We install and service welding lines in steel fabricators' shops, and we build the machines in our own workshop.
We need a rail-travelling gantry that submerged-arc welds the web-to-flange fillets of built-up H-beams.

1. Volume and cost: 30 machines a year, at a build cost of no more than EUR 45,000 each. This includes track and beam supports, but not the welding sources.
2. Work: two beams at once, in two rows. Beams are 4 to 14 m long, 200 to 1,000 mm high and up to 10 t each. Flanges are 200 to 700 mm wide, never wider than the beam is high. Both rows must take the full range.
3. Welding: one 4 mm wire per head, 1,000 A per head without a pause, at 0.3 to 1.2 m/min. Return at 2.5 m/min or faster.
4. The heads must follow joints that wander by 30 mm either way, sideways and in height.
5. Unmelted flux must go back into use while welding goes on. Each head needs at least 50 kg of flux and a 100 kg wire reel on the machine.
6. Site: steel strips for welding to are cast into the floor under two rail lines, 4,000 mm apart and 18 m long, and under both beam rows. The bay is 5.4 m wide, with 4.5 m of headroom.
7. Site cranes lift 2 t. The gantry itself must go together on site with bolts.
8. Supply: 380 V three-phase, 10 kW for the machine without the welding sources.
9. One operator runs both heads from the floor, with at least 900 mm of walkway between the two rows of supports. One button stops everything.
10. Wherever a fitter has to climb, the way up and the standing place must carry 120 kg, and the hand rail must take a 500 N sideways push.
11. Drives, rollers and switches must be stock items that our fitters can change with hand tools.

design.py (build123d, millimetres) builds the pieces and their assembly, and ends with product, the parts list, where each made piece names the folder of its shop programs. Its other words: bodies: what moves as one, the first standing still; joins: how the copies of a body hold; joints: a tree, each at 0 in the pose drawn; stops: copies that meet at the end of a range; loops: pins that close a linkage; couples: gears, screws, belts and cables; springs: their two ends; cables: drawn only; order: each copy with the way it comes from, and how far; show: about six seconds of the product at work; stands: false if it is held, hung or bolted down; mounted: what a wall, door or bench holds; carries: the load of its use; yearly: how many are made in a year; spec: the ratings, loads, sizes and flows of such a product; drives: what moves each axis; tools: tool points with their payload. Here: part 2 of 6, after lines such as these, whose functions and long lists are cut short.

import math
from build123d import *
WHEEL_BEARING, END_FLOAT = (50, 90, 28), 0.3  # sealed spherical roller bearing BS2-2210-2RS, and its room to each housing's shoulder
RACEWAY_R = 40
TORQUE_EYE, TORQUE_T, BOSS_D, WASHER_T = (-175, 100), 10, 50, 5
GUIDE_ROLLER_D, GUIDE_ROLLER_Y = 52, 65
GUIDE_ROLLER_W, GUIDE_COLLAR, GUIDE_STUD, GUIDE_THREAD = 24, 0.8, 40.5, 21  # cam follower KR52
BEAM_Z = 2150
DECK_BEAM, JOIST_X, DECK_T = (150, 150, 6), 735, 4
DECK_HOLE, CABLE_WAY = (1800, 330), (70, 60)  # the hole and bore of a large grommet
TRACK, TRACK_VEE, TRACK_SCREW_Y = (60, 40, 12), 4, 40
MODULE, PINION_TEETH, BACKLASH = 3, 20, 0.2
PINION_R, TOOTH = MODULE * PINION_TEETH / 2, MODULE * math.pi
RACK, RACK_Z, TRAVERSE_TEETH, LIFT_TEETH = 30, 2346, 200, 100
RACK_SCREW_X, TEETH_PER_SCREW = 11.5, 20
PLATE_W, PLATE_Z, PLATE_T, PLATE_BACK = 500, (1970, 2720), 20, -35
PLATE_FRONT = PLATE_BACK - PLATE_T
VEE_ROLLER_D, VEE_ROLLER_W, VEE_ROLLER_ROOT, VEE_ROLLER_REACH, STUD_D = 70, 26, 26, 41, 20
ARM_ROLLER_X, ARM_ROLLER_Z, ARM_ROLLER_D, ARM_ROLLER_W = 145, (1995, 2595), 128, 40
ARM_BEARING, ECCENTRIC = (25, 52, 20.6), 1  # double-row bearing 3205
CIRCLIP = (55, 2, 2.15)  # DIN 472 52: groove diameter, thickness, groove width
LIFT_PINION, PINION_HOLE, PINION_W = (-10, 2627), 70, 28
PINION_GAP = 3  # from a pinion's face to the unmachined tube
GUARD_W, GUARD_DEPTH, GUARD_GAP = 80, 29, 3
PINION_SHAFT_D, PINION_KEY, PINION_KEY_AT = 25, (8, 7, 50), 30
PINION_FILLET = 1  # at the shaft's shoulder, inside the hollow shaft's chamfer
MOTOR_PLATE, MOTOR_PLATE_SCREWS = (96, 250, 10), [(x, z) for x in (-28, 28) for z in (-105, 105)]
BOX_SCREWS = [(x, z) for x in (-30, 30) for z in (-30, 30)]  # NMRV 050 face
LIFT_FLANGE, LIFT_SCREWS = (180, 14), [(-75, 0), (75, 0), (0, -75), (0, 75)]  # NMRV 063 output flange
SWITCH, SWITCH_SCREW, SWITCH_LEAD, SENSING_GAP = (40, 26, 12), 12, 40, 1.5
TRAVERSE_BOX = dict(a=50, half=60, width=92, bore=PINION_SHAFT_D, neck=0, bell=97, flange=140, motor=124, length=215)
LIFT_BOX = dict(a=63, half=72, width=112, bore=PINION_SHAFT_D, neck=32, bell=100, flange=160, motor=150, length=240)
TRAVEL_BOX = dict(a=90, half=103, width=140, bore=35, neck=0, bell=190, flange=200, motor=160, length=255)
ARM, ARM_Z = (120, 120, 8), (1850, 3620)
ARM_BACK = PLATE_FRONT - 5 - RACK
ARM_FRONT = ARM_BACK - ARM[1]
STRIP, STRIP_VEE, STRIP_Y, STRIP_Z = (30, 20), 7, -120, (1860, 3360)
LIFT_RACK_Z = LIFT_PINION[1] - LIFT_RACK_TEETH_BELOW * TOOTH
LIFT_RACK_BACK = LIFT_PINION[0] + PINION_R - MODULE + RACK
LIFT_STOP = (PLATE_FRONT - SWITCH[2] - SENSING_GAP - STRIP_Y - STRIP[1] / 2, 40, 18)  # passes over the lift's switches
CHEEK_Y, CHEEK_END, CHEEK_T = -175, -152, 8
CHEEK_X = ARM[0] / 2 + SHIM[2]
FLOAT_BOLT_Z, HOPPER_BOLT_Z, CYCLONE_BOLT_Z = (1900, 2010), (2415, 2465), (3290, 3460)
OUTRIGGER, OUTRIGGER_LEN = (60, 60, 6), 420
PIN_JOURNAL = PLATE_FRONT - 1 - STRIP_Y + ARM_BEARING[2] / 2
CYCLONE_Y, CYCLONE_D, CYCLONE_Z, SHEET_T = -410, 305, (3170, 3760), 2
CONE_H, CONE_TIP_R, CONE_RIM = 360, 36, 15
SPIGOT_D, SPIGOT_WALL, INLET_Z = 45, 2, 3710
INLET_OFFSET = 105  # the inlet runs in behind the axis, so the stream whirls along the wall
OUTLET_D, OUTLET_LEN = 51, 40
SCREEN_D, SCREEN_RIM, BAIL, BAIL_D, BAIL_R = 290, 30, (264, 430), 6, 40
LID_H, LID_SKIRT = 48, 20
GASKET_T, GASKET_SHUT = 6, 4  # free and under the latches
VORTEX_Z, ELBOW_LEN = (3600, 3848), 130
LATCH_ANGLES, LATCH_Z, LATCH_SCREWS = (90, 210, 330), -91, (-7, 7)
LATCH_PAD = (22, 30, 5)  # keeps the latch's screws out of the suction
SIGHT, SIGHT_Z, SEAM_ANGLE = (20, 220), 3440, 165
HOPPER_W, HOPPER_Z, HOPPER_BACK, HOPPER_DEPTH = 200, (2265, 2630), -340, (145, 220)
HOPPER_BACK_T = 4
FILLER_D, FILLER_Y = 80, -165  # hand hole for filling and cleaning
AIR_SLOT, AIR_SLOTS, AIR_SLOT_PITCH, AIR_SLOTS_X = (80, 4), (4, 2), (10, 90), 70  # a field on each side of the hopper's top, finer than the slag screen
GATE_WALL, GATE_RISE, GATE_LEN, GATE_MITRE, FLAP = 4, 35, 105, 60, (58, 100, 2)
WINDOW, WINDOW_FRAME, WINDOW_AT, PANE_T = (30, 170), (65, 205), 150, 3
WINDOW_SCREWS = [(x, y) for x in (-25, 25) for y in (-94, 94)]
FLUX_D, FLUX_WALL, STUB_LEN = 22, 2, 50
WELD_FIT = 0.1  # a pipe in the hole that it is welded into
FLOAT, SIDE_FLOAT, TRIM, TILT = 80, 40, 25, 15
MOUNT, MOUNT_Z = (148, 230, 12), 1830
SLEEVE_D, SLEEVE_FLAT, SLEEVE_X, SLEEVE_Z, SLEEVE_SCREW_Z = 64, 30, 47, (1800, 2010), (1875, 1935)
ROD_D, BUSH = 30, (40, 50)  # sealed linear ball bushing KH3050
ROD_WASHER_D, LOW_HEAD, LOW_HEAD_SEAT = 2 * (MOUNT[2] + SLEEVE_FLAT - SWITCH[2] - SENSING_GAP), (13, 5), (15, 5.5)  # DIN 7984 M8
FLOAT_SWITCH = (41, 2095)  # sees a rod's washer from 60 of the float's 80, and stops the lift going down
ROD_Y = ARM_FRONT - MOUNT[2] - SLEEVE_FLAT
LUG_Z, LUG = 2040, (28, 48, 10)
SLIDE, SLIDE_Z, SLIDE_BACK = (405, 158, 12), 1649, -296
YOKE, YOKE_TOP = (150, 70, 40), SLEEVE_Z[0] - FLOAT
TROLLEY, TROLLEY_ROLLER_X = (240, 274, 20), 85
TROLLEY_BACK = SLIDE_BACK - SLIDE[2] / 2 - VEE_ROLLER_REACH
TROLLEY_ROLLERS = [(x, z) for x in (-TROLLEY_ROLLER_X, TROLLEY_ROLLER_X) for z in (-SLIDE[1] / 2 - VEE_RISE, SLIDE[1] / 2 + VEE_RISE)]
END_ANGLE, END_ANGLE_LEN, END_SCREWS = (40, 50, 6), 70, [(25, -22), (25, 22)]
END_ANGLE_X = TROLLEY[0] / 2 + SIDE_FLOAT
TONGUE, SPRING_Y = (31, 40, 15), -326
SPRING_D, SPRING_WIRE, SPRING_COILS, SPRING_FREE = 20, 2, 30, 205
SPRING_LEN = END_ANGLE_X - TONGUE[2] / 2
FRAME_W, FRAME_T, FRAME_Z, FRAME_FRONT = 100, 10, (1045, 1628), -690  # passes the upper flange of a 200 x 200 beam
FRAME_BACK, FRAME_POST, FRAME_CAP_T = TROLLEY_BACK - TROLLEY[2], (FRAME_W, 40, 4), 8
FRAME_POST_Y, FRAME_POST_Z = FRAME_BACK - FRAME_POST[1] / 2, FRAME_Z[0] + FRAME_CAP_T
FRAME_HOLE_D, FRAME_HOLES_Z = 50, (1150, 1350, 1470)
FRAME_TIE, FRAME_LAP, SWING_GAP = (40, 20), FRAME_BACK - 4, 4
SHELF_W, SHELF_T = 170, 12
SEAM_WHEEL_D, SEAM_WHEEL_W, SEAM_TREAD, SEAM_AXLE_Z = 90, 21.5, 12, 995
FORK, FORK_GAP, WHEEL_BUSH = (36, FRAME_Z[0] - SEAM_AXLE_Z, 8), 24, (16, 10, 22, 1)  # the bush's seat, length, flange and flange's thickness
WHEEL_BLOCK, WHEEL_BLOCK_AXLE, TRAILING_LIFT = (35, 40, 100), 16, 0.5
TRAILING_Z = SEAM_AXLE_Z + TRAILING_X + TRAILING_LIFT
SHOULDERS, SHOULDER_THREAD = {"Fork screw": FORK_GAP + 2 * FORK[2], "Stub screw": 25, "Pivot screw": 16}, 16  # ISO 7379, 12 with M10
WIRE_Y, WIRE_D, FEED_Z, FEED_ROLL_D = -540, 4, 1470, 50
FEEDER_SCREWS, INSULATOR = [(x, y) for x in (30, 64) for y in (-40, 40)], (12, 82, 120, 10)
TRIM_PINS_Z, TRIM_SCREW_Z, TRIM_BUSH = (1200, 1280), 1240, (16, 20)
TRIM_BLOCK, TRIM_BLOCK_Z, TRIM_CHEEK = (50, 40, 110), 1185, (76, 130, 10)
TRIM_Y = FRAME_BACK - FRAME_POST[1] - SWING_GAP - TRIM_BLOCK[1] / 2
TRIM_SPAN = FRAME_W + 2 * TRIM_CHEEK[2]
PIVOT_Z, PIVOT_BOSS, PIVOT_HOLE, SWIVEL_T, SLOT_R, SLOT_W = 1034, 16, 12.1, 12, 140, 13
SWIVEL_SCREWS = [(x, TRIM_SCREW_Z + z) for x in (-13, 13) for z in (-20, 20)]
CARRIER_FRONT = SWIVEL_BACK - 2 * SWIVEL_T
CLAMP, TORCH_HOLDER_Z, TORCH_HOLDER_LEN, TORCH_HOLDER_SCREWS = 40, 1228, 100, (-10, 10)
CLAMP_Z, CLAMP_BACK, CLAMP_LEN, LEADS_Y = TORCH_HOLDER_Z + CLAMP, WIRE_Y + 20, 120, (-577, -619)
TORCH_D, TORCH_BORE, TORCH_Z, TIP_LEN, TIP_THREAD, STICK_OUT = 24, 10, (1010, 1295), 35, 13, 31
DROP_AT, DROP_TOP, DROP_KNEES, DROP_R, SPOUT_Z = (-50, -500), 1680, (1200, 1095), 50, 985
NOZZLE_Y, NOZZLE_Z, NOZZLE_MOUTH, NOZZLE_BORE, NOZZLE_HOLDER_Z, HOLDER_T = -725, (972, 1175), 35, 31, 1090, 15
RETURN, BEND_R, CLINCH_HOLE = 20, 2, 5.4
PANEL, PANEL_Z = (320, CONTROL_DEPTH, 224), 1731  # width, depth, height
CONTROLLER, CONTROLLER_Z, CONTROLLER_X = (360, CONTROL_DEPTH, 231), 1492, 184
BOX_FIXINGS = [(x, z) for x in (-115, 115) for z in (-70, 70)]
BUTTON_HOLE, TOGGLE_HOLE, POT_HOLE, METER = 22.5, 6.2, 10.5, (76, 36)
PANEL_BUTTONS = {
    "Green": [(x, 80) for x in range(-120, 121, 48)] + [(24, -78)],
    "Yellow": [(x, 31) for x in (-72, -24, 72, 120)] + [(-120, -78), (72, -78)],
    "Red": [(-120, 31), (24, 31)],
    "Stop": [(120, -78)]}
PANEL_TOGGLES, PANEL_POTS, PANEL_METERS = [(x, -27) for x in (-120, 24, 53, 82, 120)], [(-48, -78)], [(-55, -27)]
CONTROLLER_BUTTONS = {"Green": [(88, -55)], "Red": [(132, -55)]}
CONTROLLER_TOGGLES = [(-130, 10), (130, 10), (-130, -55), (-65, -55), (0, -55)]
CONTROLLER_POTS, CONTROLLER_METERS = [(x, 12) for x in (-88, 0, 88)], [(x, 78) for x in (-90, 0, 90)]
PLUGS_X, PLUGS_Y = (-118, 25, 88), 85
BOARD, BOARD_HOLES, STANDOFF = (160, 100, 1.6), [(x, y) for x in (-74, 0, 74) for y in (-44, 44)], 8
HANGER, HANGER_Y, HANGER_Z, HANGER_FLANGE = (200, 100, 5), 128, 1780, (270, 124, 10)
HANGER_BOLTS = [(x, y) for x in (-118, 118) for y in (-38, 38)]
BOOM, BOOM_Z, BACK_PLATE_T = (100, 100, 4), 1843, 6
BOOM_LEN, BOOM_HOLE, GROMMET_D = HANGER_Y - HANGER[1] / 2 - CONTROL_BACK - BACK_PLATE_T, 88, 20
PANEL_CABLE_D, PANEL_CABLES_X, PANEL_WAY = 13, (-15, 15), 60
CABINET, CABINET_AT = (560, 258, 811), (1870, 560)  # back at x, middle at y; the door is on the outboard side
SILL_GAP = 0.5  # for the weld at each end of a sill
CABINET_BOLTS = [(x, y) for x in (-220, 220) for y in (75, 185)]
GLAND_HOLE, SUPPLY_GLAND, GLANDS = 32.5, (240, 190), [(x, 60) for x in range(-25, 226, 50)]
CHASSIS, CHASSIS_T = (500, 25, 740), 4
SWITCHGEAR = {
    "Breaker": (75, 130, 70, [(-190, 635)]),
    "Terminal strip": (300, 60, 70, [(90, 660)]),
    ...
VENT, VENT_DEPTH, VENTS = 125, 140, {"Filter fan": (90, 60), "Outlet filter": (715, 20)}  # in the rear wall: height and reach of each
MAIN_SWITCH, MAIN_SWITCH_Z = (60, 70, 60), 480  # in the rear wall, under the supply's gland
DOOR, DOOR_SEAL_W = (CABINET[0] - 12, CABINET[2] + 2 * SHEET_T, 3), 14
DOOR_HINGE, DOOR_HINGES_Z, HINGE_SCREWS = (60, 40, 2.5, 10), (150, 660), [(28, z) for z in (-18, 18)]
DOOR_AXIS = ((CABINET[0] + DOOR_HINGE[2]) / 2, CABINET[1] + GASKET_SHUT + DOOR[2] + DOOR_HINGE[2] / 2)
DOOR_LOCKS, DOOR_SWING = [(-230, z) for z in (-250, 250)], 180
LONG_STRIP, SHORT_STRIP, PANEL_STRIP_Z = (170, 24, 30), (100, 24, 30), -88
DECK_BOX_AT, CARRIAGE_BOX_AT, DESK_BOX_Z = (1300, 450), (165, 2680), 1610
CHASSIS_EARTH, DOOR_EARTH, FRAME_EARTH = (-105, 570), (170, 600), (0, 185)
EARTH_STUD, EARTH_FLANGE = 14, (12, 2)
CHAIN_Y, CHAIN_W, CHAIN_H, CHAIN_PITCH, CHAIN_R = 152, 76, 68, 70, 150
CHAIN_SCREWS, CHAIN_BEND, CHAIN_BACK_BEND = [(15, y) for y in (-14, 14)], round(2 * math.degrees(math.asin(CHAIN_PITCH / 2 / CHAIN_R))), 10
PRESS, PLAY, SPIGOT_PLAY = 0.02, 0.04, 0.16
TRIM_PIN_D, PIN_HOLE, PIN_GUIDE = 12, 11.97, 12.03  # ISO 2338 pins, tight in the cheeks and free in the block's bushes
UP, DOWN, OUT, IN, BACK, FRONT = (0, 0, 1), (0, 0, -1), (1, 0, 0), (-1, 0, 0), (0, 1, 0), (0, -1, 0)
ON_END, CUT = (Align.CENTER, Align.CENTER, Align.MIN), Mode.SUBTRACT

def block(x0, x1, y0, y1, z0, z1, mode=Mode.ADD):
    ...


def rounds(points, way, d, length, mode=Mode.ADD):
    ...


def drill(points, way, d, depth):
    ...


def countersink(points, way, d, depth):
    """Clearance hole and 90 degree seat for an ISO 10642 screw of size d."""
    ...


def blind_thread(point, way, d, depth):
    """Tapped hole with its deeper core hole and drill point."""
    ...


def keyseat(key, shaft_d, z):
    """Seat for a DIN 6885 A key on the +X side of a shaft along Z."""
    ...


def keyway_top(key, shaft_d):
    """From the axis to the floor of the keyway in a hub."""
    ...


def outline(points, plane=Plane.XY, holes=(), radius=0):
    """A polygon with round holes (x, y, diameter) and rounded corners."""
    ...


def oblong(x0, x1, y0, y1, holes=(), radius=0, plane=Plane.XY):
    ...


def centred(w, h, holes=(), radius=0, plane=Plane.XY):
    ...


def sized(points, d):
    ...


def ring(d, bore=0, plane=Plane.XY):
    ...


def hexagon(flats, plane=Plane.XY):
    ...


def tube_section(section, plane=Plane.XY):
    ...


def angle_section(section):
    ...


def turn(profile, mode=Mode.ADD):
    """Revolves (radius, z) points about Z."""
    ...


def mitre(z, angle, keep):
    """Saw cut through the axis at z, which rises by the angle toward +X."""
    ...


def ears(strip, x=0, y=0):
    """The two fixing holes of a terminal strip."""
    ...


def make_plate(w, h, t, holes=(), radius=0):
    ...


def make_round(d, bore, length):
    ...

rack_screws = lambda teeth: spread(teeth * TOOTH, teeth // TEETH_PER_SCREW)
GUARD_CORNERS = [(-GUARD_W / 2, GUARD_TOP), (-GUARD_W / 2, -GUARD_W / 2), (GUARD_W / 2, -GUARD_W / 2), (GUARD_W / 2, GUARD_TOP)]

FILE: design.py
def make_pinion_guard():
    """Keeps fingers from a pinion; the rack closes its open side."""
    section = folded(GUARD_CORNERS, SHEET_T, Side.LEFT)
    with BuildPart() as part:
        extrude(section, GUARD_DEPTH, dir=UP)
    return part.part


def make_motor_plate():
    """Its slots set the mesh of the traverse pinion."""
    w, h, t = MOTOR_PLATE
    with BuildPart() as part:
        with BuildSketch():
            RectangleRounded(w, h, 8)
            Circle(22, mode=CUT)
            with Locations(*MOTOR_PLATE_SCREWS):
                SlotOverall(16, 10, rotation=90, mode=CUT)
        extrude(amount=t)
        countersink([(x, y, 0) for x, y in BOX_SCREWS], UP, 8, t)
    return part.part


def pinion_outline():
    pressure = math.radians(20)
    base, tip, root = PINION_R * math.cos(pressure), PINION_R + MODULE, PINION_R - 1.25 * MODULE
    involute = lambda r: math.tan(a := math.acos(min(base / r, 1))) - a
    half = lambda r: (TOOTH / 2 - BACKLASH) / 2 / PINION_R + involute(PINION_R) - involute(r)
    at = lambda r, a: (r * math.cos(a), r * math.sin(a))
    step = 2 * math.pi / PINION_TEETH
    edges = []
    for a in [k * step for k in range(PINION_TEETH)]:
        for s in (-1, 1):
            edges.append(Edge.make_line(at(root, a + s * half(base)), at(base, a + s * half(base))))
            edges.append(Edge.make_three_point_arc(*[at(r, a + s * half(r)) for r in (base, PINION_R, tip)]))
        edges.append(Edge.make_three_point_arc(at(tip, a - half(tip)), at(tip, a), at(tip, a + half(tip))))
        edges.append(Edge.make_three_point_arc(at(root, a + half(base)), at(root, a + step / 2), at(root, a + step - half(base))))
    return Face(Wire(edges))


# From the pinion's outer face to the gearbox's hollow shaft, and to that shaft's far end
TRAVERSE_SHAFT = [-PINION_GAP - PLATE_FRONT + MOTOR_PLATE[2] + w for w in (0, TRAVERSE_BOX["width"])]
LIFT_SHAFT = [PLATE_BACK - ARM_BACK - PINION_GAP + LIFT_BOX["neck"] + w for w in (0, LIFT_BOX["width"])]


def pinion_profile(shoulder, end):
    tip, neck, seat = PINION_R + MODULE, 18, (PINION_SHAFT_D - PLAY) / 2
    return [(0, 0), (tip, 0), (tip, PINION_W), (neck, PINION_W), (neck, shoulder), (seat, shoulder), (seat, end - 1.5), (seat - 1, end - 0.5), (0, end - 0.5)]


def make_traverse_pinion(shaft=TRAVERSE_SHAFT):
    with BuildPart() as part:
        turn([(0, PINION_W)] + pinion_profile(*shaft)[3:])
        shoulder = part.edges().filter_by(GeomType.CIRCLE).filter_by_position(Axis.Z, shaft[0] - 0.1, shaft[0] + 0.1)
        fillet(shoulder.sort_by(SortBy.RADIUS)[0], PINION_FILLET)
        keyseat(PINION_KEY, PINION_SHAFT_D, shaft[0] + PINION_KEY_AT)
        blind_thread((0, 0, shaft[1] - 0.5), DOWN, 8, 16)
        extrude(pinion_outline(), PINION_W, dir=UP)
    return part.part


def make_lift_pinion():
    return make_traverse_pinion(LIFT_SHAFT)


ROLLER_APEX = ARM_ROLLER_X - ARM[0] / 2 - STRIP[0] - (STRIP[1] / 2 - STRIP_VEE) - 0.05


def arm_roller_profile():
    """z = 0 is the middle of the V; the bearing goes in from +Z."""
    rim, half, seat, ring_face = ARM_ROLLER_D / 2, ARM_ROLLER_W / 2, (ARM_BEARING[1] - PRESS) / 2, ARM_BEARING[2] / 2
    mouth, groove = rim - ROLLER_APEX, CIRCLIP[0] / 2
    tread = [(rim - 2, -half), (rim, 2 - half), (rim, -mouth), (ROLLER_APEX + 2, -2), (ROLLER_APEX + 2, 2), (rim, mouth), (rim, half - 2), (rim - 2, half)]
    return tread + [(seat + 1, half), (seat, half - 1), (seat, ring_face + CIRCLIP[2]), (groove, ring_face + CIRCLIP[2]), (groove, ring_face),
                    (seat, ring_face), (seat, -ring_face), (seat - 3, -ring_face), (seat - 3, -half)]


def make_arm_roller():
    with BuildPart() as part:
        turn(arm_roller_profile())
    return part.part


SPACER_LEN = PIN_JOURNAL + 1 - ARM_BEARING[2]
PIN_HEAD, PIN_SHANK, PIN_THREAD = (30, 9), 47, 30
PIN_JOURNAL_D, PIN_SHANK_D = ARM_BEARING[0] - 0.01, STUD_D - PLAY


def spacer_profile():
    bore = ARM_BEARING[0] / 2 + 0.25
    return [(bore, 0), (22, 0), (22, SPACER_LEN - 22), (16, SPACER_LEN - 14), (16, SPACER_LEN), (bore, SPACER_LEN)]


def make_roller_spacer():
    with BuildPart() as part:
        turn(spacer_profile())
    return part.part


def make_eccentric_pin():
    """z = 0 is the underside of its hexagon; turning it sets the roller against the arm."""
    journal, shank, end = PIN_JOURNAL_D / 2, PIN_SHANK_D / 2, PIN_JOURNAL + PIN_SHANK
    with BuildPart() as part:
        extrude(hexagon(PIN_HEAD[0]), -PIN_HEAD[1])
        turn([(0, 0), (journal, 0), (journal, PIN_JOURNAL - 0.5), (journal - 0.5, PIN_JOURNAL), (0, PIN_JOURNAL)])
        section = outline([(0, PIN_JOURNAL), (shank, PIN_JOURNAL), (shank, end - 1.5), (STUD_D / 2 - 1.5, end), (0, end)], Plane.XZ.shift_origin((ECCENTRIC, 0, 0)))
        revolve(section, Axis((ECCENTRIC, 0, 0), UP))
    return part.part


def make_shaft_washer():
    return make_round(40, 9, WASHER_T)


def make_end_washer():
    return make_round(46, 11, WASHER_T)


# ---------------------------------------------------------------- Arms and flux vessels
def make_right_arm_tube(side=1):
    w, h, wall = ARM
    heights = [z - ARM_Z[0] for z in FLOAT_BOLT_Z + HOPPER_BOLT_Z + CYCLONE_BOLT_Z]
    with BuildPart() as part:
        extrude(tube_section(ARM), ARM_Z[1] - ARM_Z[0])
        drill([(-w / 2, CHEEK_Y - ARM_FRONT - h / 2, z) for z in heights], OUT, 8, w)
        drill([(side * (LIFT_RACK_BACK - RACK_SCREW_X), h / 2, LIFT_RACK_Z - ARM_Z[0] + z) for z in rack_screws(LIFT_TEETH)], FRONT, 8, wall)
        drill([(side * FLOAT_SWITCH[0], -h / 2, FLOAT_SWITCH[1] - ARM_Z[0] + z) for z in (-SWITCH_SCREW, SWITCH_SCREW)], BACK, 4, wall)
    return part.part


def make_left_arm_tube():
    return make_right_arm_tube(-1)


def make_arm_cap():
    return make_plate(ARM[0], ARM[1], DECK_T, [(0, 0, CABLE_WAY[0])], 2 * ARM[2])


def make_guide_strip():
    with BuildPart() as part:
        extrude(oblong(0, STRIP[0], -STRIP[1] / 2, STRIP[1] / 2), STRIP_Z[1] - STRIP_Z[0])
        chamfer(part.edges().filter_by(Axis.Z).group_by(Axis.X)[-1], STRIP_VEE)
    return part.part


def make_lift_stop():
    return make_plate(*LIFT_STOP)


def make_outrigger():
    with BuildPart() as part:
        extrude(tube_section(OUTRIGGER), OUTRIGGER_LEN)
        drill([(0, OUTRIGGER[1] / 2, CHAIN_Y + y - ARM_BACK) for _, y in CHAIN_SCREWS], FRONT, 6, OUTRIGGER[2])
    return part.part


def make_right_cyclone_shell(side=1):
    """Inlet toward +X, sight slot toward -X."""
    r, height = CYCLONE_D / 2, CYCLONE_Z[1] - CYCLONE_Z[0]
    with BuildPart() as part:
        extrude(ring(CYCLONE_D, CYCLONE_D - 2 * SHEET_T), height)
        drill([(0, side * INLET_OFFSET, INLET_Z - CYCLONE_Z[0])], OUT, SPIGOT_D + WELD_FIT, r)
        extrude(centred(*SIGHT, radius=5, plane=Plane((20 - r, 0, SIGHT_Z - CYCLONE_Z[0]), x_dir=BACK, z_dir=IN)), 30, mode=CUT)
    return part.part


def make_left_cyclone_shell():
    return make_right_cyclone_shell(-1)


def cone_line():
    """The inside of the cone, from its outlet to its rim."""
    r = CYCLONE_D / 2 - SHEET_T
    return FilletPolyline((OUTLET_D / 2 - SPIGOT_WALL, 0), (CONE_TIP_R, 0), (r, CONE_H - SHEET_T - CONE_RIM), (r, CONE_H - SHEET_T), radius=6, mode=Mode.PRIVATE)


def lid_line():
    """The inside of the lid, upside down: crown, dome, seat for the gasket and skirt."""
    r = CYCLONE_D / 2 + 5
    return FilletPolyline(((SPIGOT_D + WELD_FIT) / 2, 0), (45, 0), (85, 8), (118, 24), (r - 18, LID_H), (r, LID_H), (r, LID_H + LID_SKIRT), radius=4.5, mode=Mode.PRIVATE)


def make_spun(line):
    """A shell of one sheet thickness on the outside of a mandrel's line."""
    section = Plane.XZ * Face(Wire(line.edges()).offset_2d(SHEET_T, side=Side.RIGHT))
    with BuildPart() as part:
        revolve(section, Axis.Z)
    return part.part


def make_cyclone_cone():
    return make_spun(cone_line())


def make_cyclone_lid():
    return make_spun(lid_line())


def make_lid_gasket():
    return make_round(CYCLONE_D + 9, CYCLONE_D - 18, GASKET_T)


def make_latch_pad():
    return make_plate(*LATCH_PAD, [(0, z, 4) for z in LATCH_SCREWS])


def make_flux_screen():
    """Holds back lumps of slag; it lies in the top of the cone, and lifts out level by its bail."""
    r = SCREEN_D / 2
    with BuildPart() as part:
        with BuildSketch():
            Circle(r)
            for y in range(-120, 121, 12):
                with Locations((0, y)):
                    Rectangle(2 * round(math.sqrt(r * r - y * y) - 20), 5, mode=CUT)
        extrude(amount=SHEET_T)
    return part.part


SCREEN_RIM_D = SCREEN_D - 4
BAIL_LINE = [(0, -BAIL[0] / 2), (BAIL[1], -BAIL[0] / 2), (BAIL[1], BAIL[0] / 2), (0, BAIL[0] / 2)]


def make_screen_rim():
    return make_round(SCREEN_RIM_D, SCREEN_RIM_D - 2 * SHEET_T, SCREEN_RIM)


def make_screen_bail():
    with BuildPart() as part:
        with BuildLine():
            FilletPolyline(*BAIL_LINE, radius=BAIL_R)
        sweep(ring(BAIL_D, plane=Plane.YZ.shift_origin(BAIL_LINE[0])))
    return part.part


def make_mitred_pipe(length):
    with BuildPart() as part:
        extrude(ring(SPIGOT_D, SPIGOT_D - 2 * SPIGOT_WALL), length + SPIGOT_D)
        mitre(length, 45, Keep.BOTTOM)
    return part.part


def make_spigot_pipe():
    """As the inlet, its mitre lies flush with the wall; on the lid it is half of the elbow."""
    return make_mitred_pipe(ELBOW_LEN)


def make_vortex_pipe():
    return make_mitred_pipe(VORTEX_Z[1] - VORTEX_Z[0])


def make_cone_outlet():
    return make_round(OUTLET_D, OUTLET_D - 2 * SPIGOT_WALL, OUTLET_LEN)


def make_gate_pipe():
    with BuildPart() as part:
        extrude(ring(OUTLET_D, OUTLET_D - 2 * GATE_WALL), GATE_LEN + OUTLET_D)
        mitre(GATE_LEN, GATE_MITRE, Keep.BOTTOM)
    return part.part


def make_gate_flap():
    """Hangs plumb and leaves the whole bore open while the blower's timer pauses; 2 mbar of suction hold it on the pipe's mitre."""
    return make_plate(*FLAP, radius=5)


def make_cheek(front, bolts):
    """A plate that lies on the arm's side and reaches forward to y = front; X is the product's y."""
    with BuildPart() as part:
        extrude(oblong(front, CHEEK_END, bolts[0] - 25, bolts[1] + 25, [(CHEEK_Y, z, 9) for z in bolts]), CHEEK_T)
    return part.part


def make_cyclone_cheek():
    return make_cheek(CYCLONE_Y + math.sqrt(CYCLONE_D ** 2 / 4 - CHEEK_X ** 2), CYCLONE_BOLT_Z)


def make_float_cheek():
    return make_cheek(ARM_FRONT, FLOAT_BOLT_Z)


def make_hopper_strap():
    (z0, z1), neck = HOPPER_BOLT_Z, CHEEK_Y - 22
    corners = [(HOPPER_BACK, z0 + 5), (neck, z0 + 5), (neck, z0 - 18), (CHEEK_END, z0 - 18), (CHEEK_END, z1 + 18), (neck, z1 + 18), (neck, z1 - 5), (HOPPER_BACK, z1 - 5)]
    with BuildPart() as part:
        extrude(outline(corners, holes=[(CHEEK_Y, z, 9) for z in HOPPER_BOLT_Z]), CHEEK_T)
    return part.part


HOPPER_H = HOPPER_Z[1] - HOPPER_Z[0] - SHEET_T
HOPPER_LEAN = math.atan2(HOPPER_DEPTH[1] - HOPPER_DEPTH[0], HOPPER_H)
HOPPER_FACE = Plane((0, -HOPPER_DEPTH[0] - WINDOW_AT * math.sin(HOPPER_LEAN), WINDOW_AT * math.cos(HOPPER_LEAN)), x_dir=OUT, z_dir=(0, -math.cos(HOPPER_LEAN), -math.sin(HOPPER_LEAN)))
HOPPER_LINE = [(0, HOPPER_H), (0, 0), (-HOPPER_DEPTH[0], 0), (-HOPPER_DEPTH[1], HOPPER_H)]
HOPPER_WRAP = HOPPER_LINE[1:3] + [(0.5 * math.tan(HOPPER_LEAN) - HOPPER_DEPTH[1], HOPPER_H - 0.5)]


def folded(corners, t, side, plane=Plane.XY, radius=BEND_R):
    """The section of a folded sheet, from the corners of its outside."""
    line = FilletPolyline(*corners, radius=radius + t, mode=Mode.PRIVATE)
    face = Face(Wire(line.edges()).offset_2d(t, side=side))
    return plane * (face if face.normal_at().Z > 0 else -face)


def make_hopper_wrap():
    """Floor and sloping front; the origin is the middle of the lower back edge."""
    section = folded(HOPPER_WRAP, SHEET_T, Side.RIGHT, Plane.YZ)
    with BuildPart() as part:
        extrude(section, HOPPER_W / 2 - SHEET_T, both=True)
        extrude(centred(*WINDOW, radius=5, plane=HOPPER_FACE), -SHEET_T, mode=CUT)
        drill([HOPPER_FACE.from_local_coords(p) for p in WINDOW_SCREWS], -HOPPER_FACE.z_dir, CLINCH_HOLE, SHEET_T)
        drill([(0, CYCLONE_Y - HOPPER_BACK, 0)], UP, FLUX_D - 2 * FLUX_WALL, SHEET_T)
    return part.part


def make_hopper_back():
    return make_plate(HOPPER_W - 2 * SHEET_T, HOPPER_H - SHEET_T, HOPPER_BACK_T)


def make_hopper_side():
    with BuildPart() as part:
        extrude(outline(HOPPER_LINE), SHEET_T)
        fillet(part.edges().filter_by(Axis.Z).group_by(Axis.Y)[0].sort_by(Axis.X)[0], BEND_R + SHEET_T)
    return part.part


def make_hopper_top():
    """Air drawn in by its slots shuts the gate's flap; the hopper then stays at room pressure, and the flux runs out freely."""
    with BuildPart() as part:
        extrude(oblong(-HOPPER_W / 2, HOPPER_W / 2, -HOPPER_DEPTH[1], 0, [(0, CYCLONE_Y - HOPPER_BACK, OUTLET_D + WELD_FIT), (0, FILLER_Y, FILLER_D)]), SHEET_T)
        with BuildSketch():
            with Locations(*[(x, -HOPPER_DEPTH[1] / 2) for x in (-AIR_SLOTS_X, AIR_SLOTS_X)]), GridLocations(*AIR_SLOT_PITCH, *AIR_SLOTS):
                SlotOverall(*AIR_SLOT, rotation=90)
        extrude(amount=SHEET_T, mode=CUT)
    return part.part


def make_hopper_stub():
    return make_round(FLUX_D, FLUX_D - 2 * FLUX_WALL, STUB_LEN)


def make_window_frame():
    with BuildPart() as part:
        extrude(centred(*WINDOW_FRAME, sized(WINDOW_SCREWS, 4.5), 4), SHEET_T)
        extrude(centred(*WINDOW, radius=5), SHEET_T, mode=CUT)
    return part.part


def make_window_pane():
    return make_plate(*WINDOW_FRAME, PANE_T, sized(WINDOW_SCREWS, 4.5), 4)


# ---------------------------------------------------------------- Tracking heads
SLEEVE_LEN = SLEEVE_Z[1] - SLEEVE_Z[0]


SLEEVE_SCREWS = [(x, z) for x in (-SLEEVE_X, SLEEVE_X) for z in SLEEVE_SCREW_Z]


def make_float_mount():
    """Its wide holes let the sleeves line up on the rods before their screws are tightened."""
    with BuildPart() as part:
        extrude(oblong(-MOUNT[0] / 2, MOUNT[0] / 2, MOUNT_Z, MOUNT_Z + MOUNT[1], sized(SLEEVE_SCREWS, 9), 5), MOUNT[2])
        drill([(x, z, 0) for x, z in SLEEVE_SCREWS], UP, *LOW_HEAD_SEAT)
    return part.part


def make_spring_lug():
    with BuildPart() as part:
        extrude(oblong(-LUG[0] / 2, LUG[0] / 2, 0, LUG[1], [(0, SLEEVE_FLAT, 11)]), LUG[2])
    return part.part


def sleeve_profile():
    r, seat, bore = SLEEVE_D / 2, BUSH[0] / 2, ROD_D / 2 + 2
    end = [(bore, BUSH[1]), (seat, BUSH[1]), (seat, 0.5), (seat + 0.5, 0), (r - 1, 0), (r, 1)]
    return end + [(x, SLEEVE_LEN - z) for x, z in end[::-1]]


def make_guide_sleeve():
    with BuildPart() as part:
        turn(sleeve_profile())
        block(SLEEVE_FLAT, SLEEVE_D, -SLEEVE_D, SLEEVE_D, 0, SLEEVE_LEN, CUT)
        drill([(SLEEVE_FLAT, 0, z - SLEEVE_Z[0]) for z in SLEEVE_SCREW_Z], IN, 8, SLEEVE_FLAT - 12)
    return part.part


ROD_LEN = SLEEVE_LEN + FLOAT


def rod_profile():
    r = ROD_D / 2
    return [(0, 0), (r - 0.5, 0), (r, 0.5), (r, ROD_LEN - 1), (r - 1, ROD_LEN), (0, ROD_LEN)]


def make_guide_rod():
    with BuildPart() as part:
        turn(rod_profile())
        blind_thread((0, 0, 0), UP, 16, 24)
        blind_thread((0, 0, ROD_LEN), DOWN, 10, 22)
    return part.part


def make_rod_washer():
    return make_round(ROD_WASHER_D, 11, WASHER_T)


def make_slide_plate():
    w, h, t = SLIDE
    with BuildPart() as part:
        extrude(centred(w, h, [(s * (END_ANGLE_X + x), z, 8) for s in (-1, 1) for x, z in END_SCREWS]), t)
        chamfer(part.edges().filter_by(Axis.X), TRACK_VEE)
    return part.part


def make_yoke():
    """Along X; y = 0 lies on the slide plate and z = 0 is its top. Its wide holes let the rods find their sleeves."""
    w, d, h = YOKE
    y = ROD_Y - SLIDE_BACK
    with BuildPart() as part:
        block(-w / 2, w / 2, 0, d, -h, 0)
        drill([(x, y, 0) for x in (-SLEEVE_X, SLEEVE_X)], DOWN, 17.5, h)
        blind_thread((0, y, 0), DOWN, 10, 16)
    return part.part

def make_end_angle():
    with BuildPart() as part:
        extrude(angle_section(END_ANGLE), END_ANGLE_LEN)
        drill([(x, 0, END_ANGLE_LEN / 2 + z) for x, z in END_SCREWS], BACK, 9, END_ANGLE[2])
        drill([(0, SLIDE_BACK - SLIDE[2] - SPRING_Y, END_ANGLE_LEN / 2)], OUT, 10.5, END_ANGLE[2])
    return part.part


def make_centring_spring():
    return make_round(SPRING_D, SPRING_D - 2 * SPRING_WIRE, SPRING_LEN)


def make_trolley_plate():
    return make_plate(*TROLLEY, sized(TROLLEY_ROLLERS, STUD_D), 32)


def make_spring_tongue():
    with BuildPart() as part:
        extrude(oblong(0, TONGUE[0], -TONGUE[1] / 2, TONGUE[1] / 2, [(SPRING_Y - TROLLEY_BACK, 0, 12)]), TONGUE[2])
    return part.part


def make_frame_post():
    with BuildPart() as part:
        extrude(tube_section(FRAME_POST), FRAME_Z[1] - FRAME_POST_Z)
        drill([(0, -FRAME_POST[1] / 2, z - FRAME_POST_Z) for z in FRAME_HOLES_Z], BACK, FRAME_HOLE_D, FRAME_POST[1])
    return part.part


def make_frame_cap():
    return make_plate(*FRAME_POST[:2], FRAME_CAP_T, radius=2 * FRAME_POST[2])


def make_frame_plate():
    """Carries the trailing wheels and the nozzle, and keeps the suction hose off the live feeder; the tie meets its lug."""
    half, lug, top = FRAME_W / 2, -TRIM_SPAN / 2 - FRAME_TIE[1], FRAME_Z[1] + SHELF_T
    low, over_tie = TRAILING_Z + SEAM_WHEEL_D / 2 + 5, FRAME_Z[0] + FRAME_TIE[0] + 10
    corners = [(half, low), (half, top), (-half, top), (-half, over_tie - lug - half), (lug, over_tie), (lug, FRAME_Z[0]), (-half, FRAME_Z[0]), (-half, low)]
    with BuildPart() as part:
        extrude(outline(corners, holes=[(0, z, FRAME_HOLE_D) for z in FRAME_HOLES_Z]), FRAME_T)
    return part.part


def make_head_shelf():
    holes = [(0, WIRE_Y, 30), (*DROP_AT, FLUX_D + WELD_FIT)] + [(x, WIRE_Y + y, 12) for x, y in FEEDER_SCREWS]
    with BuildPart() as part:
        extrude(oblong(-SHELF_W / 2, SHELF_W / 2, FRAME_FRONT + FRAME_T + SWING_GAP, FRAME_BACK - FRAME_POST[1] - SWING_GAP, holes, 4), SHELF_T)
    return part.part


FRAME_TIE_LEN, TIE_PACKER = FRAME_LAP - FRAME_FRONT - FRAME_T, (FRAME_TIE[0], TRIM_CHEEK[2], 32)


def make_frame_tie():
    return make_plate(*FRAME_TIE, FRAME_TIE_LEN)


def make_tie_packer():
    return make_plate(*TIE_PACKER)


def make_wheel_fork():
    w, h, t = FORK
    with BuildPart() as part:
        with BuildSketch():
            Rectangle(w, h, align=(Align.CENTER, Align.MIN))
            Circle(w / 2)
            Circle(6.1, mode=CUT)
        extrude(amount=t)
    return part.part


def make_wheel_block():
    w, d, h = WHEEL_BLOCK
    with BuildPart() as part:
        extrude(centred(w, d), h)
        drill([(-w / 2, 0, WHEEL_BLOCK_AXLE)], OUT, 10, w)
    return part.part


def seam_wheel_profile():
    r, half, bore = SEAM_WHEEL_D / 2, SEAM_WHEEL_W / 2, WHEEL_BUSH[0] / 2
    side = [(bore, half - 0.5), (bore + 0.5, half), (r - half + SEAM_TREAD / 2, half), (r, SEAM_TREAD / 2)]
    return side + [(x, -z) for x, z in side[::-1]]


def make_seam_wheel():
    with BuildPart() as part:
        turn(seam_wheel_profile())
    return part.part


def make_feeder_insulator():
    x0, x1, length, t = INSULATOR
    with BuildPart() as part:
        extrude(oblong(x0, x1, -length / 2, length / 2, sized(FEEDER_SCREWS, 10)), t)
    return part.part


def make_trim_cheek():
    w, h, t = TRIM_CHEEK
    x = FRAME_LAP - TRIM_Y
    with BuildPart() as part:
        extrude(oblong(0, w, TRIM_BLOCK_Z - 10, TRIM_BLOCK_Z - 10 + h, [(x, z, PIN_HOLE) for z in TRIM_PINS_Z] + [(x, TRIM_SCREW_Z, 12.5)]), t)
    return part.part


def make_trim_block():
    """A second insulation between the live parts and the frame."""
    w, d, h = TRIM_BLOCK
    with BuildPart() as part:
        extrude(centred(w, d), h)
        drill([(-w / 2, 0, z - TRIM_BLOCK_Z) for z in TRIM_PINS_Z], OUT, TRIM_BUSH[0], w)
        drill([(-w / 2, 0, TRIM_SCREW_Z - TRIM_BLOCK_Z)], OUT, 12, w)
        countersink([(x, d / 2, z - TRIM_BLOCK_Z) for x, z in SWIVEL_SCREWS], FRONT, 8, d)
    return part.part


def lever_outline(half, holes):
    """A plate that rises from a boss round the tilt's pivot; half is its right-hand edge."""
    edge = [(PIVOT_BOSS, 0), *half]
    with BuildSketch() as sketch:
        Polygon(*edge, *[(-x, y) for x, y in edge[::-1]], align=None)
        Circle(PIVOT_BOSS)
        for x, y, d in holes:
            with Locations((x, y)):
                Circle(d / 2, mode=CUT)
    return sketch.sketch


def make_swivel_plate():
    half, top = TRIM_BLOCK[0] / 2, TRIM_BLOCK_Z + TRIM_BLOCK[2] - PIVOT_Z
    holes = [(0, 0, PIVOT_HOLE), (0, SLOT_R, 12)] + [(x, z - PIVOT_Z, 8) for x, z in SWIVEL_SCREWS]
    with BuildPart() as part:
        extrude(lever_outline([(PIVOT_BOSS, 20), (half, 100), (half, top)], holes), SWIVEL_T)
    return part.part


def make_carrier():
    """Holds feeder and torch in line. The clamping bolt passes its slot, whose ends stop the tilt."""
    reach = TILT - math.degrees((SLOT_W - 12) / 2 / SLOT_R)
    edge = [(PIVOT_BOSS, 66), (54, SLOT_R - 18), (54, SLOT_R + 10), (30, SLOT_R + 35), (30, FRAME_Z[1] - PIVOT_Z)]
    with BuildPart() as part:
        extrude(lever_outline(edge, [(0, 0, 10)]), SWIVEL_T)
        with BuildSketch():
            with BuildLine(mode=Mode.PRIVATE) as middle:
                CenterArc((0, 0), SLOT_R, 90 - reach, 2 * reach)
            SlotArc(middle.edge(), SLOT_W)
        extrude(amount=SWIVEL_T, dir=UP, mode=CUT)
        countersink([(0, TORCH_HOLDER_Z - PIVOT_Z + z, 0) for z in TORCH_HOLDER_SCREWS], UP, 8, SWIVEL_T)
    return part.part


def make_torch_holder():
    """Insulates the torch. Along Z from the carrier; the torch passes along Y."""
    with BuildPart() as part:
        extrude(centred(CLAMP, CLAMP), TORCH_HOLDER_LEN)
        drill([(0, -CLAMP / 2, CARRIER_FRONT - WIRE_Y)], BACK, TORCH_D + 0.1, CLAMP)
        drill([(0, 0, CARRIER_FRONT - WIRE_Y)], UP, 8, TORCH_HOLDER_LEN)
        for y in TORCH_HOLDER_SCREWS:
            blind_thread((0, y, 0), UP, 8, 22)
    return part.part


def make_torch_clamp():
    """Along Z; the torch passes along Y, and both welding leads are bolted to the +X side."""
    with BuildPart() as part:
        extrude(centred(CLAMP, CLAMP), CLAMP_LEN)
        drill([(0, -CLAMP / 2, CLAMP_BACK - WIRE_Y)], BACK, TORCH_D + 0.1, CLAMP)
        drill([(-CLAMP / 2, 0, CLAMP_BACK - WIRE_Y)], OUT, 8, CLAMP / 2)
        drill([(CLAMP / 2, 0, CLAMP_BACK - y) for y in LEADS_Y], IN, 12, CLAMP)
    return part.part


def make_torch_tube():
    with BuildPart() as part:
        extrude(ring(TORCH_D, TORCH_BORE), TORCH_Z[1] - TORCH_Z[0])
        drill([(0, 0, 0)], UP, 12, 18)
    return part.part


DROP_LINE = [(0, 0), (DROP_TOP - DROP_KNEES[0], 0), (DROP_TOP - DROP_KNEES[1], -DROP_AT[0]), (DROP_TOP - SPOUT_Z, -DROP_AT[0])]


def make_drop_tube():
    """Lays flux in the joint ahead of the arc."""
    with BuildPart() as part:
        with BuildLine():
            FilletPolyline(*DROP_LINE, radius=DROP_R)
        sweep(ring(FLUX_D, FLUX_D - 2 * FLUX_WALL, Plane.YZ))
    return part.part


def nozzle_profile():
    length, r, bore = NOZZLE_Z[1] - NOZZLE_Z[0], SPIGOT_D / 2, NOZZLE_BORE / 2
    return [(bore, 0), (NOZZLE_MOUTH / 2, 0), (r, NOZZLE_HOLDER_Z - NOZZLE_Z[0] - 5), (r, length - 1.5), (r - 1.5, length), (bore, length)]


def make_pickup_nozzle():
    with BuildPart() as part:
        turn(nozzle_profile())
    return part.part


def make_nozzle_holder():
    back = FRAME_FRONT - NOZZLE_Y
    with BuildPart() as part:
        with BuildSketch():
            Polygon((-34, 0), (34, 0), (34, back), (-34, back), align=None)
            Circle(34)
            Circle(SPIGOT_D / 2 + 0.2, mode=CUT)
        extrude(amount=HOLDER_T)
        drill([(34, 0, HOLDER_T / 2)], IN, 8, 20)
    return part.part


# ---------------------------------------------------------------- Controls and cabinet
def lid_screws(box):
    return [(x * (box[0] - RETURN - 2) / 2, z * (box[2] / 2 - 15)) for x in (-1, 1) for z in (-1, 1)]


def wrap_corners(box):
    w, d, _ = box
    return [(RETURN - w / 2, -d), (-w / 2, -d), (-w / 2, 0), (w / 2, 0), (w / 2, -d), (w / 2 - RETURN, -d)]


def make_wrap(box, back_holes=()):
    """Back, sides and return flanges of an enclosure; the origin is the middle of the back's lower edge, and it opens toward -Y."""
    w, d, h = box
    section = folded(wrap_corners(box), SHEET_T, Side.RIGHT)
    with BuildPart() as part:
        extrude(section, h, dir=UP)
        drill([(x, -d, h / 2 + z) for x, z in lid_screws(box)], BACK, CLINCH_HOLE, SHEET_T)
        for x, z, size in back_holes:
            drill([(x, 0, h / 2 + z)], FRONT, size, SHEET_T)
    return part.part


def make_box_end(box, holes=()):
    """Top or floor of an enclosure; Y runs from its back to its front."""
    with BuildPart() as part:
        extrude(oblong(-box[0] / 2, box[0] / 2, 0, box[1], holes, BEND_R + SHEET_T), SHEET_T)
    return part.part


def make_fascia(box, buttons={}, toggles=(), pots=(), meters=()):
    holes = sized(lid_screws(box), 4.5) + sized(sum(buttons.values(), []), BUTTON_HOLE) + sized(toggles, TOGGLE_HOLE) + sized(pots, POT_HOLE)
    with BuildPart() as part:
        extrude(centred(box[0], box[2] + 2 * SHEET_T, holes, 3), SHEET_T)
        for x, y in meters:
            block(x - METER[0] / 2, x + METER[0] / 2, y - METER[1] / 2, y + METER[1] / 2, 0, SHEET_T, CUT)
    return part.part


def make_panel_wrap():
    return make_wrap(PANEL, sized(BOX_FIXINGS, 6.6) + sized(ears(LONG_STRIP, 0, PANEL_STRIP_Z), 4.5) + [(0, 0, PANEL_WAY)])


def make_panel_end():
    return make_box_end(PANEL)


def make_panel_fascia():
    return make_fascia(PANEL, PANEL_BUTTONS, PANEL_TOGGLES, PANEL_POTS, PANEL_METERS)


def make_controller_wrap():
    return make_wrap(CONTROLLER, sized(BOX_FIXINGS, 6.6) + sized(BOARD_HOLES, 4.2))


def make_controller_top():
    return make_box_end(CONTROLLER)


def make_controller_floor():
    return make_box_end(CONTROLLER, [(x, PLUGS_Y, BUTTON_HOLE) for x in PLUGS_X])


def make_controller_fascia():
    return make_fascia(CONTROLLER, CONTROLLER_BUTTONS, CONTROLLER_TOGGLES, CONTROLLER_POTS, CONTROLLER_METERS)


def make_feed_board():
    return make_plate(*BOARD, sized(BOARD_HOLES, 3.2))


def make_hanger():
    with BuildPart() as part:
        extrude(tube_section(HANGER), BEAM_Z - HANGER_FLANGE[2] - HANGER_Z)
    return part.part


def make_hanger_flange():
    return make_plate(*HANGER_FLANGE, sized(HANGER_BOLTS, 11), 5)


def make_boom():
    with BuildPart() as part:
        extrude(tube_section(BOOM), BOOM_LEN)
        drill([(x, -BOOM[1] / 2, BOOM_HOLE) for x in PANEL_CABLES_X], BACK, GROMMET_D, BOOM[2])
    return part.part


BOX_CENTRES = [(0, PANEL_Z + PANEL[2] / 2)] + [(s * CONTROLLER_X, CONTROLLER_Z + CONTROLLER[2] / 2) for s in (-1, 1)]


def make_back_plate():
    wide, narrow = CONTROLLER_X + 135, PANEL[0] / 2 - 20
    low, step, top = CONTROLLER_Z + 25, CONTROLLER_Z + CONTROLLER[2] - 10, PANEL_Z + PANEL[2] - 20
    holes = [(cx + x, cz + z, 6) for cx, cz in BOX_CENTRES for x, z in BOX_FIXINGS] + [(*BOX_CENTRES[0], PANEL_WAY)]
    holes += sized(ears(LONG_STRIP, 0, DESK_BOX_Z) + ears(LONG_STRIP, 0, BOX_CENTRES[0][1] + PANEL_STRIP_Z), 4)
    with BuildPart() as part:
        extrude(outline([(-wide, low), (wide, low), (wide, step), (narrow, step), (narrow, top), (-narrow, top), (-narrow, step), (-wide, step)], holes=holes, radius=8), BACK_PLATE_T)
    return part.part


def make_cabinet_wrap():
    """A fan blows filtered air in by the low opening, and it leaves by a filter in the high one."""
    w, d, h = CABINET
    section = folded(wrap_corners(CABINET), SHEET_T, Side.RIGHT)
    with BuildPart() as part:
        extrude(section, h, dir=UP)
        with BuildSketch(Plane.YZ.offset(w / 2)):
            with Locations(*[(-VENT_DEPTH, z) for z, _ in VENTS.values()]):
                Rectangle(VENT, VENT)
        extrude(amount=-SHEET_T, mode=CUT)
        drill([(w / 2, -SUPPLY_GLAND[1], MAIN_SWITCH_Z)], IN, BUTTON_HOLE, SHEET_T)
        drill([(w / 2, x - DOOR_AXIS[1], height + z) for height in DOOR_HINGES_Z for x, z in HINGE_SCREWS], IN, CLINCH_HOLE, SHEET_T)
    return part.part


def make_cabinet_sill():
    """With the wrap's two flanges, a pair of these frames the opening for the door's gasket."""
    return make_plate(CABINET[0] - 2 * (RETURN + SILL_GAP), RETURN, SHEET_T)


def make_cabinet_top():
    return make_box_end(CABINET, sized([SUPPLY_GLAND, *GLANDS], GLAND_HOLE))


def make_cabinet_floor():
    return make_box_end(CABINET, sized(CABINET_BOLTS, 9) + [(*FRAME_EARTH, 24)])


def make_cabinet_door():
    screws = [(DOOR_AXIS[0] - x, height + z - CABINET[2] / 2, 4) for height in DOOR_HINGES_Z for x, z in HINGE_SCREWS]
    return make_plate(*DOOR, screws + sized(DOOR_LOCKS, BUTTON_HOLE), 4)


def make_door_gasket():
    w, h = DOOR[0], CABINET[2] - 4
    with BuildPart() as part:
        extrude(centred(w, h, radius=4), GASKET_T)
        extrude(centred(w - 2 * DOOR_SEAL_W, h - 2 * DOOR_SEAL_W, radius=4), GASKET_T, mode=CUT)
    return part.part


def gear_screws(name):
    w, h, d, places = SWITCHGEAR[name]
    return [(x, z + s * (h / 2 + 8)) for x, z in places for s in (-1, 1)]


CHASSIS_CORNERS = [(x * CHASSIS[0] / 2, y * CHASSIS[1]) for x, y in ((-1, 0), (-1, -1), (1, -1), (1, 0))]


def make_chassis():
    """Its two flanges stand on the cabinet's back; the switchgear is on its -Y face."""
    w, d, h = CHASSIS
    section = folded(CHASSIS_CORNERS, CHASSIS_T, Side.LEFT, radius=CHASSIS_T)
    with BuildPart() as part:
        extrude(section, h, dir=UP)
        drill([(x, -d, z) for name in SWITCHGEAR for x, z in gear_screws(name)], BACK, 4, CHASSIS_T)
    return part.part


# ---------------------------------------------------------------- Standard parts
HEXAGON = {6: (10, 4, 5.2), 8: (13, 5.3, 6.8), 10: (16, 6.4, 8.4), 12: (18, 7.5, 10.8), 16: (24, 10, 14.8), 20: (30, 12.5, 18), 24: (36, 15, 21.5)}  # flats, head, nut
LOCK_NUT = {8: 9.2, 10: 11.4, 12: 14.4, 20: 24}  # height
WASHER, WASHER_M12, LOCK_WASHER = (16, 8.4, 1.6), (24, 13, 2.5), {8: (14.8, 8.2, 2), 10: (18.1, 10.2, 2.2)}  # outside, bore, thickness
SOCKET = {6: (10, 5), 8: (13, 6), 10: (16, 8), 16: (24, 14)}  # head, key
PAN = {3: (5.6, 2.4), 4: (8, 3.1)}


def make_bolt(d, length):
    with BuildPart() as part:
        extrude(hexagon(HEXAGON[d][0]), HEXAGON[d][1])
        rounds([(0, 0, 0)], DOWN, d, length)
    return part.part


def make_cap_screw(d, length):
    with BuildPart() as part:
        turn([(0, -length), (d / 2, -length), (d / 2, 0), (SOCKET[d][0] / 2, 0), (SOCKET[d][0] / 2, d), (0, d)])
        extrude(hexagon(SOCKET[d][1], Plane.XY.offset(d)), -0.55 * d, mode=CUT)
    return part.part


def make_flat_screw(d, length):
    with BuildPart() as part:
        turn([(0, -length), (d / 2, -length), (d / 2, -0.62 * d), (1.12 * d, 0), (0, 0)])
        extrude(hexagon(5), -3.5, mode=CUT)
    return part.part


def make_low_screw(d, length):
    with BuildPart() as part:
        turn([(0, -length), (d / 2, -length), (d / 2, 0), (LOW_HEAD[0] / 2, 0), (LOW_HEAD[0] / 2, LOW_HEAD[1]), (0, LOW_HEAD[1])])
        extrude(hexagon(5, Plane.XY.offset(LOW_HEAD[1])), -3.5, mode=CUT)
    return part.part


def make_pan_screw(d, length):
    head, height = PAN[d]
    with BuildPart() as part:
        turn([(0, -length), (d / 2, -length), (d / 2, 0), (head / 2, 0), (head / 2, 0.45 * height), (0.3 * head, height), (0, height)])
        block(-d / 2, d / 2, -0.4, 0.4, height / 2, height, CUT)
        block(-0.4, 0.4, -d / 2, d / 2, height / 2, height, CUT)
    return part.part


def make_nut(d):
    with BuildPart() as part:
        extrude(hexagon(HEXAGON[d][0]), HEXAGON[d][2])
        drill([(0, 0, 0)], UP, d, HEXAGON[d][2])
    return part.part


def make_lock_nut(d):
    flats, _, height = HEXAGON[d]
    with BuildPart() as part:
        extrude(hexagon(flats), height)
        rounds([(0, 0, 0)], UP, 0.94 * flats, LOCK_NUT[d])
        drill([(0, 0, 0)], UP, d, LOCK_NUT[d])
    return part.part


def make_clinch_nut():
    with BuildPart() as part:
        turn([(2, -0.9), (CLINCH_HOLE / 2, -0.9), (CLINCH_HOLE / 2, 0), (3.95, 0), (3.95, 2), (2, 2)])
    return part.part


def make_earth_stud():
    flange, height = EARTH_FLANGE
    with BuildPart() as part:
        turn([(0, 0), (flange / 2, 0), (flange / 2, height), (3, height), (3, EARTH_STUD), (0, EARTH_STUD)])
    return part.part


BUSH_COLLAR = 3


def make_insulating_bush():
    with BuildPart() as part:
        turn([(4.2, -10), (5.7, -10), (5.7, 0), (10, 0), (10, BUSH_COLLAR), (4.2, BUSH_COLLAR)])
    return part.part


def make_thin_nut(d, flats, height):
    with BuildPart() as part:
        extrude(hexagon(flats), height)
        drill([(0, 0, 0)], UP, d, height)
    return part.part


def make_shoulder_screw(name):
    shoulder, end = SHOULDERS[name], SHOULDERS[name] + SHOULDER_THREAD
    with BuildPart() as part:
        turn([(0, 8), (9, 8), (9, 0), (5.98, 0), (5.98, -shoulder), (5, -shoulder), (5, -end), (0, -end)])
        extrude(hexagon(6, Plane.XY.offset(8)), -5, mode=CUT)
    return part.part


def make_wheel_bush():
    """A pair keeps a seam wheel off its screw and fork, so that no welding current strays into the gantry."""
    d, length, flange, t = WHEEL_BUSH
    with BuildPart() as part:
        turn([(6.03, -length), (d / 2 + 0.04, -length), (d / 2 + 0.04, 0), (flange / 2, 0), (flange / 2, t), (6.03, t)])
    return part.part


SPRING_ROD = 2 * (END_ANGLE_X + END_ANGLE[2]) + 28


def make_spring_rod():
    with BuildPart() as part:
        rounds([(0, 0, 0)], DOWN, 10, SPRING_ROD)
    return part.part


def make_key(key):
    """DIN 6885 A; it stands on x = 0 and lies along Z."""
    with BuildPart() as part:
        with BuildSketch(Plane.YZ):
            SlotOverall(key[2], key[0], rotation=90)
        extrude(amount=key[1])
    return part.part


def make_ring(d, bore, width):
    with BuildPart() as part:
        extrude(ring(d, bore), width)
        chamfer(part.edges().filter_by(GeomType.CIRCLE), 0.6)
    return part.part


def make_inner_ring(bearing, track):
    return make_ring(track, bearing[0], bearing[2])


def make_outer_ring(bearing, track):
    return make_ring(bearing[1], track + 0.6, bearing[2])


def make_wheel_bearing(outer):
    """The outer ring with its spherical raceway, or the inner ring with the rollers that run in it."""
    bore, d, width = WHEEL_BEARING
    blank = make_ring(d, bore, width)
    with BuildPart() as part:
        add(blank)
        with Locations((0, 0, width / 2)):
            Sphere(RACEWAY_R + 0.05 * outer, mode=CUT if outer else Mode.INTERSECT)
    return part.part


def make_circlip():
    groove, t, _ = CIRCLIP
    with BuildPart() as part:
        extrude(ring(groove, groove - 8.5), t)
        block(0, groove, -6, 6, 0, t, CUT)
    return part.part


def make_roller_stud(collar, width, head, shank):
    """Stud of a track roller; z = 0 bears on the plate."""
    with BuildPart() as part:
        turn([(0, -shank), (STUD_D / 2, -shank), (STUD_D / 2, 0), (15, 0), (15, collar), (12, collar), (12, collar + width), (15, collar + width), (15, collar + width + head), (0, collar + width + head)])
    return part.part


VEE_COLLAR, VEE_STUD = VEE_ROLLER_REACH - VEE_ROLLER_W / 2, PLATE_T + HEXAGON[STUD_D][2] + 3


def make_vee_roller():
    r, half, mouth = VEE_ROLLER_D / 2, VEE_ROLLER_W / 2 - 0.2, VEE_ROLLER_D / 2 - VEE_ROLLER_ROOT
    side = [(12.2, half), (r, half), (r, mouth), (VEE_ROLLER_ROOT + 1, 1)]
    with BuildPart() as part:
        turn([(x, VEE_ROLLER_REACH + z) for x, z in side] + [(x, VEE_ROLLER_REACH - z) for x, z in side[::-1]])
    return part.part


def make_guide_roller():
    with BuildPart() as part:
        extrude(ring(GUIDE_ROLLER_D, 24.4, Plane.XY.offset(GUIDE_COLLAR + 0.2)), GUIDE_ROLLER_W - 0.4)
    return part.part


def make_limit_switch():
    with BuildPart() as part:
        extrude(centred(SWITCH[0], SWITCH[1], radius=2), SWITCH[2])
        drill([(x, 0, 0) for x in (-SWITCH_SCREW, SWITCH_SCREW)], UP, 4.3, SWITCH[2])
        drill([(x, 0, SWITCH[2] / 2) for x in (-SWITCH_SCREW, SWITCH_SCREW)], UP, 9, SWITCH[2])
    return part.part


# ---------------------------------------------------------------- Gearmotors
def box_middle(box):
    return box["neck"] + box["width"] / 2


def make_gear_case(box, hand=1):
    """The output runs along Z from the mounting face; the worm lies along X at y = hand * a, with its motor toward +X."""
    a, half, near, far, middle = box["a"], box["half"], box["neck"], box["neck"] + box["width"], box_middle(box)
    y, hub = hand * a, box["bore"] + 15
    with BuildPart() as part:
        extrude(oblong(-half, half, *sorted((-hand * half, 1.68 * y)), radius=6, plane=Plane.XY.offset(near)), box["width"])
        extrude(centred(2 * half - 12, 2 * half - 12, [(0, 0, 1.5 * a)], 4, Plane.XY.offset(far)), -5, mode=CUT)
        extrude(oblong(6 - half, half - 6, *sorted((hand * (half + 1), 1.68 * y - hand * 6)), radius=3, plane=Plane.XY.offset(far)), -5, mode=CUT)
        rounds([(u * (half - 15), v * (half - 15), far - 5) for u in (-1, 1) for v in (-1, 1)], UP, 19, 5)
        drill([(u * (half - 15), v * (half - 15), far) for u in (-1, 1) for v in (-1, 1)], DOWN, 9, 12)
        with Locations(Plane((half, y, middle), z_dir=OUT)):
            Cone(0.64 * a, 0.36 * box["flange"], box["bell"] - half - 10, align=ON_END)
        rounds([(box["bell"], y, middle)], IN, box["flange"], 10)
        if box is TRAVERSE_BOX:
            drill([(u, v, 0) for u, v in BOX_SCREWS], UP, 8, 14)
        if box is LIFT_BOX:
            rounds([(0, 0, 0)], UP, *LIFT_FLANGE)
            rounds([(0, 0, 0)], UP, 100, near)
            drill([(u, v, 0) for u, v in LIFT_SCREWS], UP, 11, LIFT_FLANGE[1])
        if box is TRAVEL_BOX:
            eye = (TORQUE_EYE[0], hand * TORQUE_EYE[1])
            with BuildSketch(Plane.XY.offset(-TORQUE_T)):
                SlotCenterPoint((eye[0] / 2, eye[1] / 2), eye, BOSS_D)
                Circle(80)
                with Locations(eye):
                    Circle(8.75, mode=CUT)
            extrude(amount=TORQUE_T)
        drill([(0, 0, -TORQUE_T)], UP, hub + 0.6, far + TORQUE_T)
        drill([(0, 0, middle - a / 4 - 0.3)], UP, 1.6 * a + 0.6, a / 2 + 0.6)
        drill([(10 - half, y, middle)], OUT, 0.4 * a + 0.4, box["bell"] + half)
    return part.part


def make_worm_wheel(box, key):
    """With its hollow output shaft."""
    a, bore = box["a"], box["bore"]
    with BuildPart() as part:
        rounds([(0, 0, box["neck"])], UP, bore + 15, box["width"])
        rounds([(0, 0, box_middle(box) - a / 4)], UP, 1.6 * a, a / 2)
        drill([(0, 0, box["neck"])], UP, bore, box["width"])
        turn([(0, box["neck"]), (bore / 2 + 1, box["neck"]), (0, box["neck"] + bore / 2 + 1)], CUT)
        block(0, keyway_top(key, bore), -key[0] / 2, key[0] / 2, box["neck"], box["neck"] + box["width"], CUT)
    return part.part
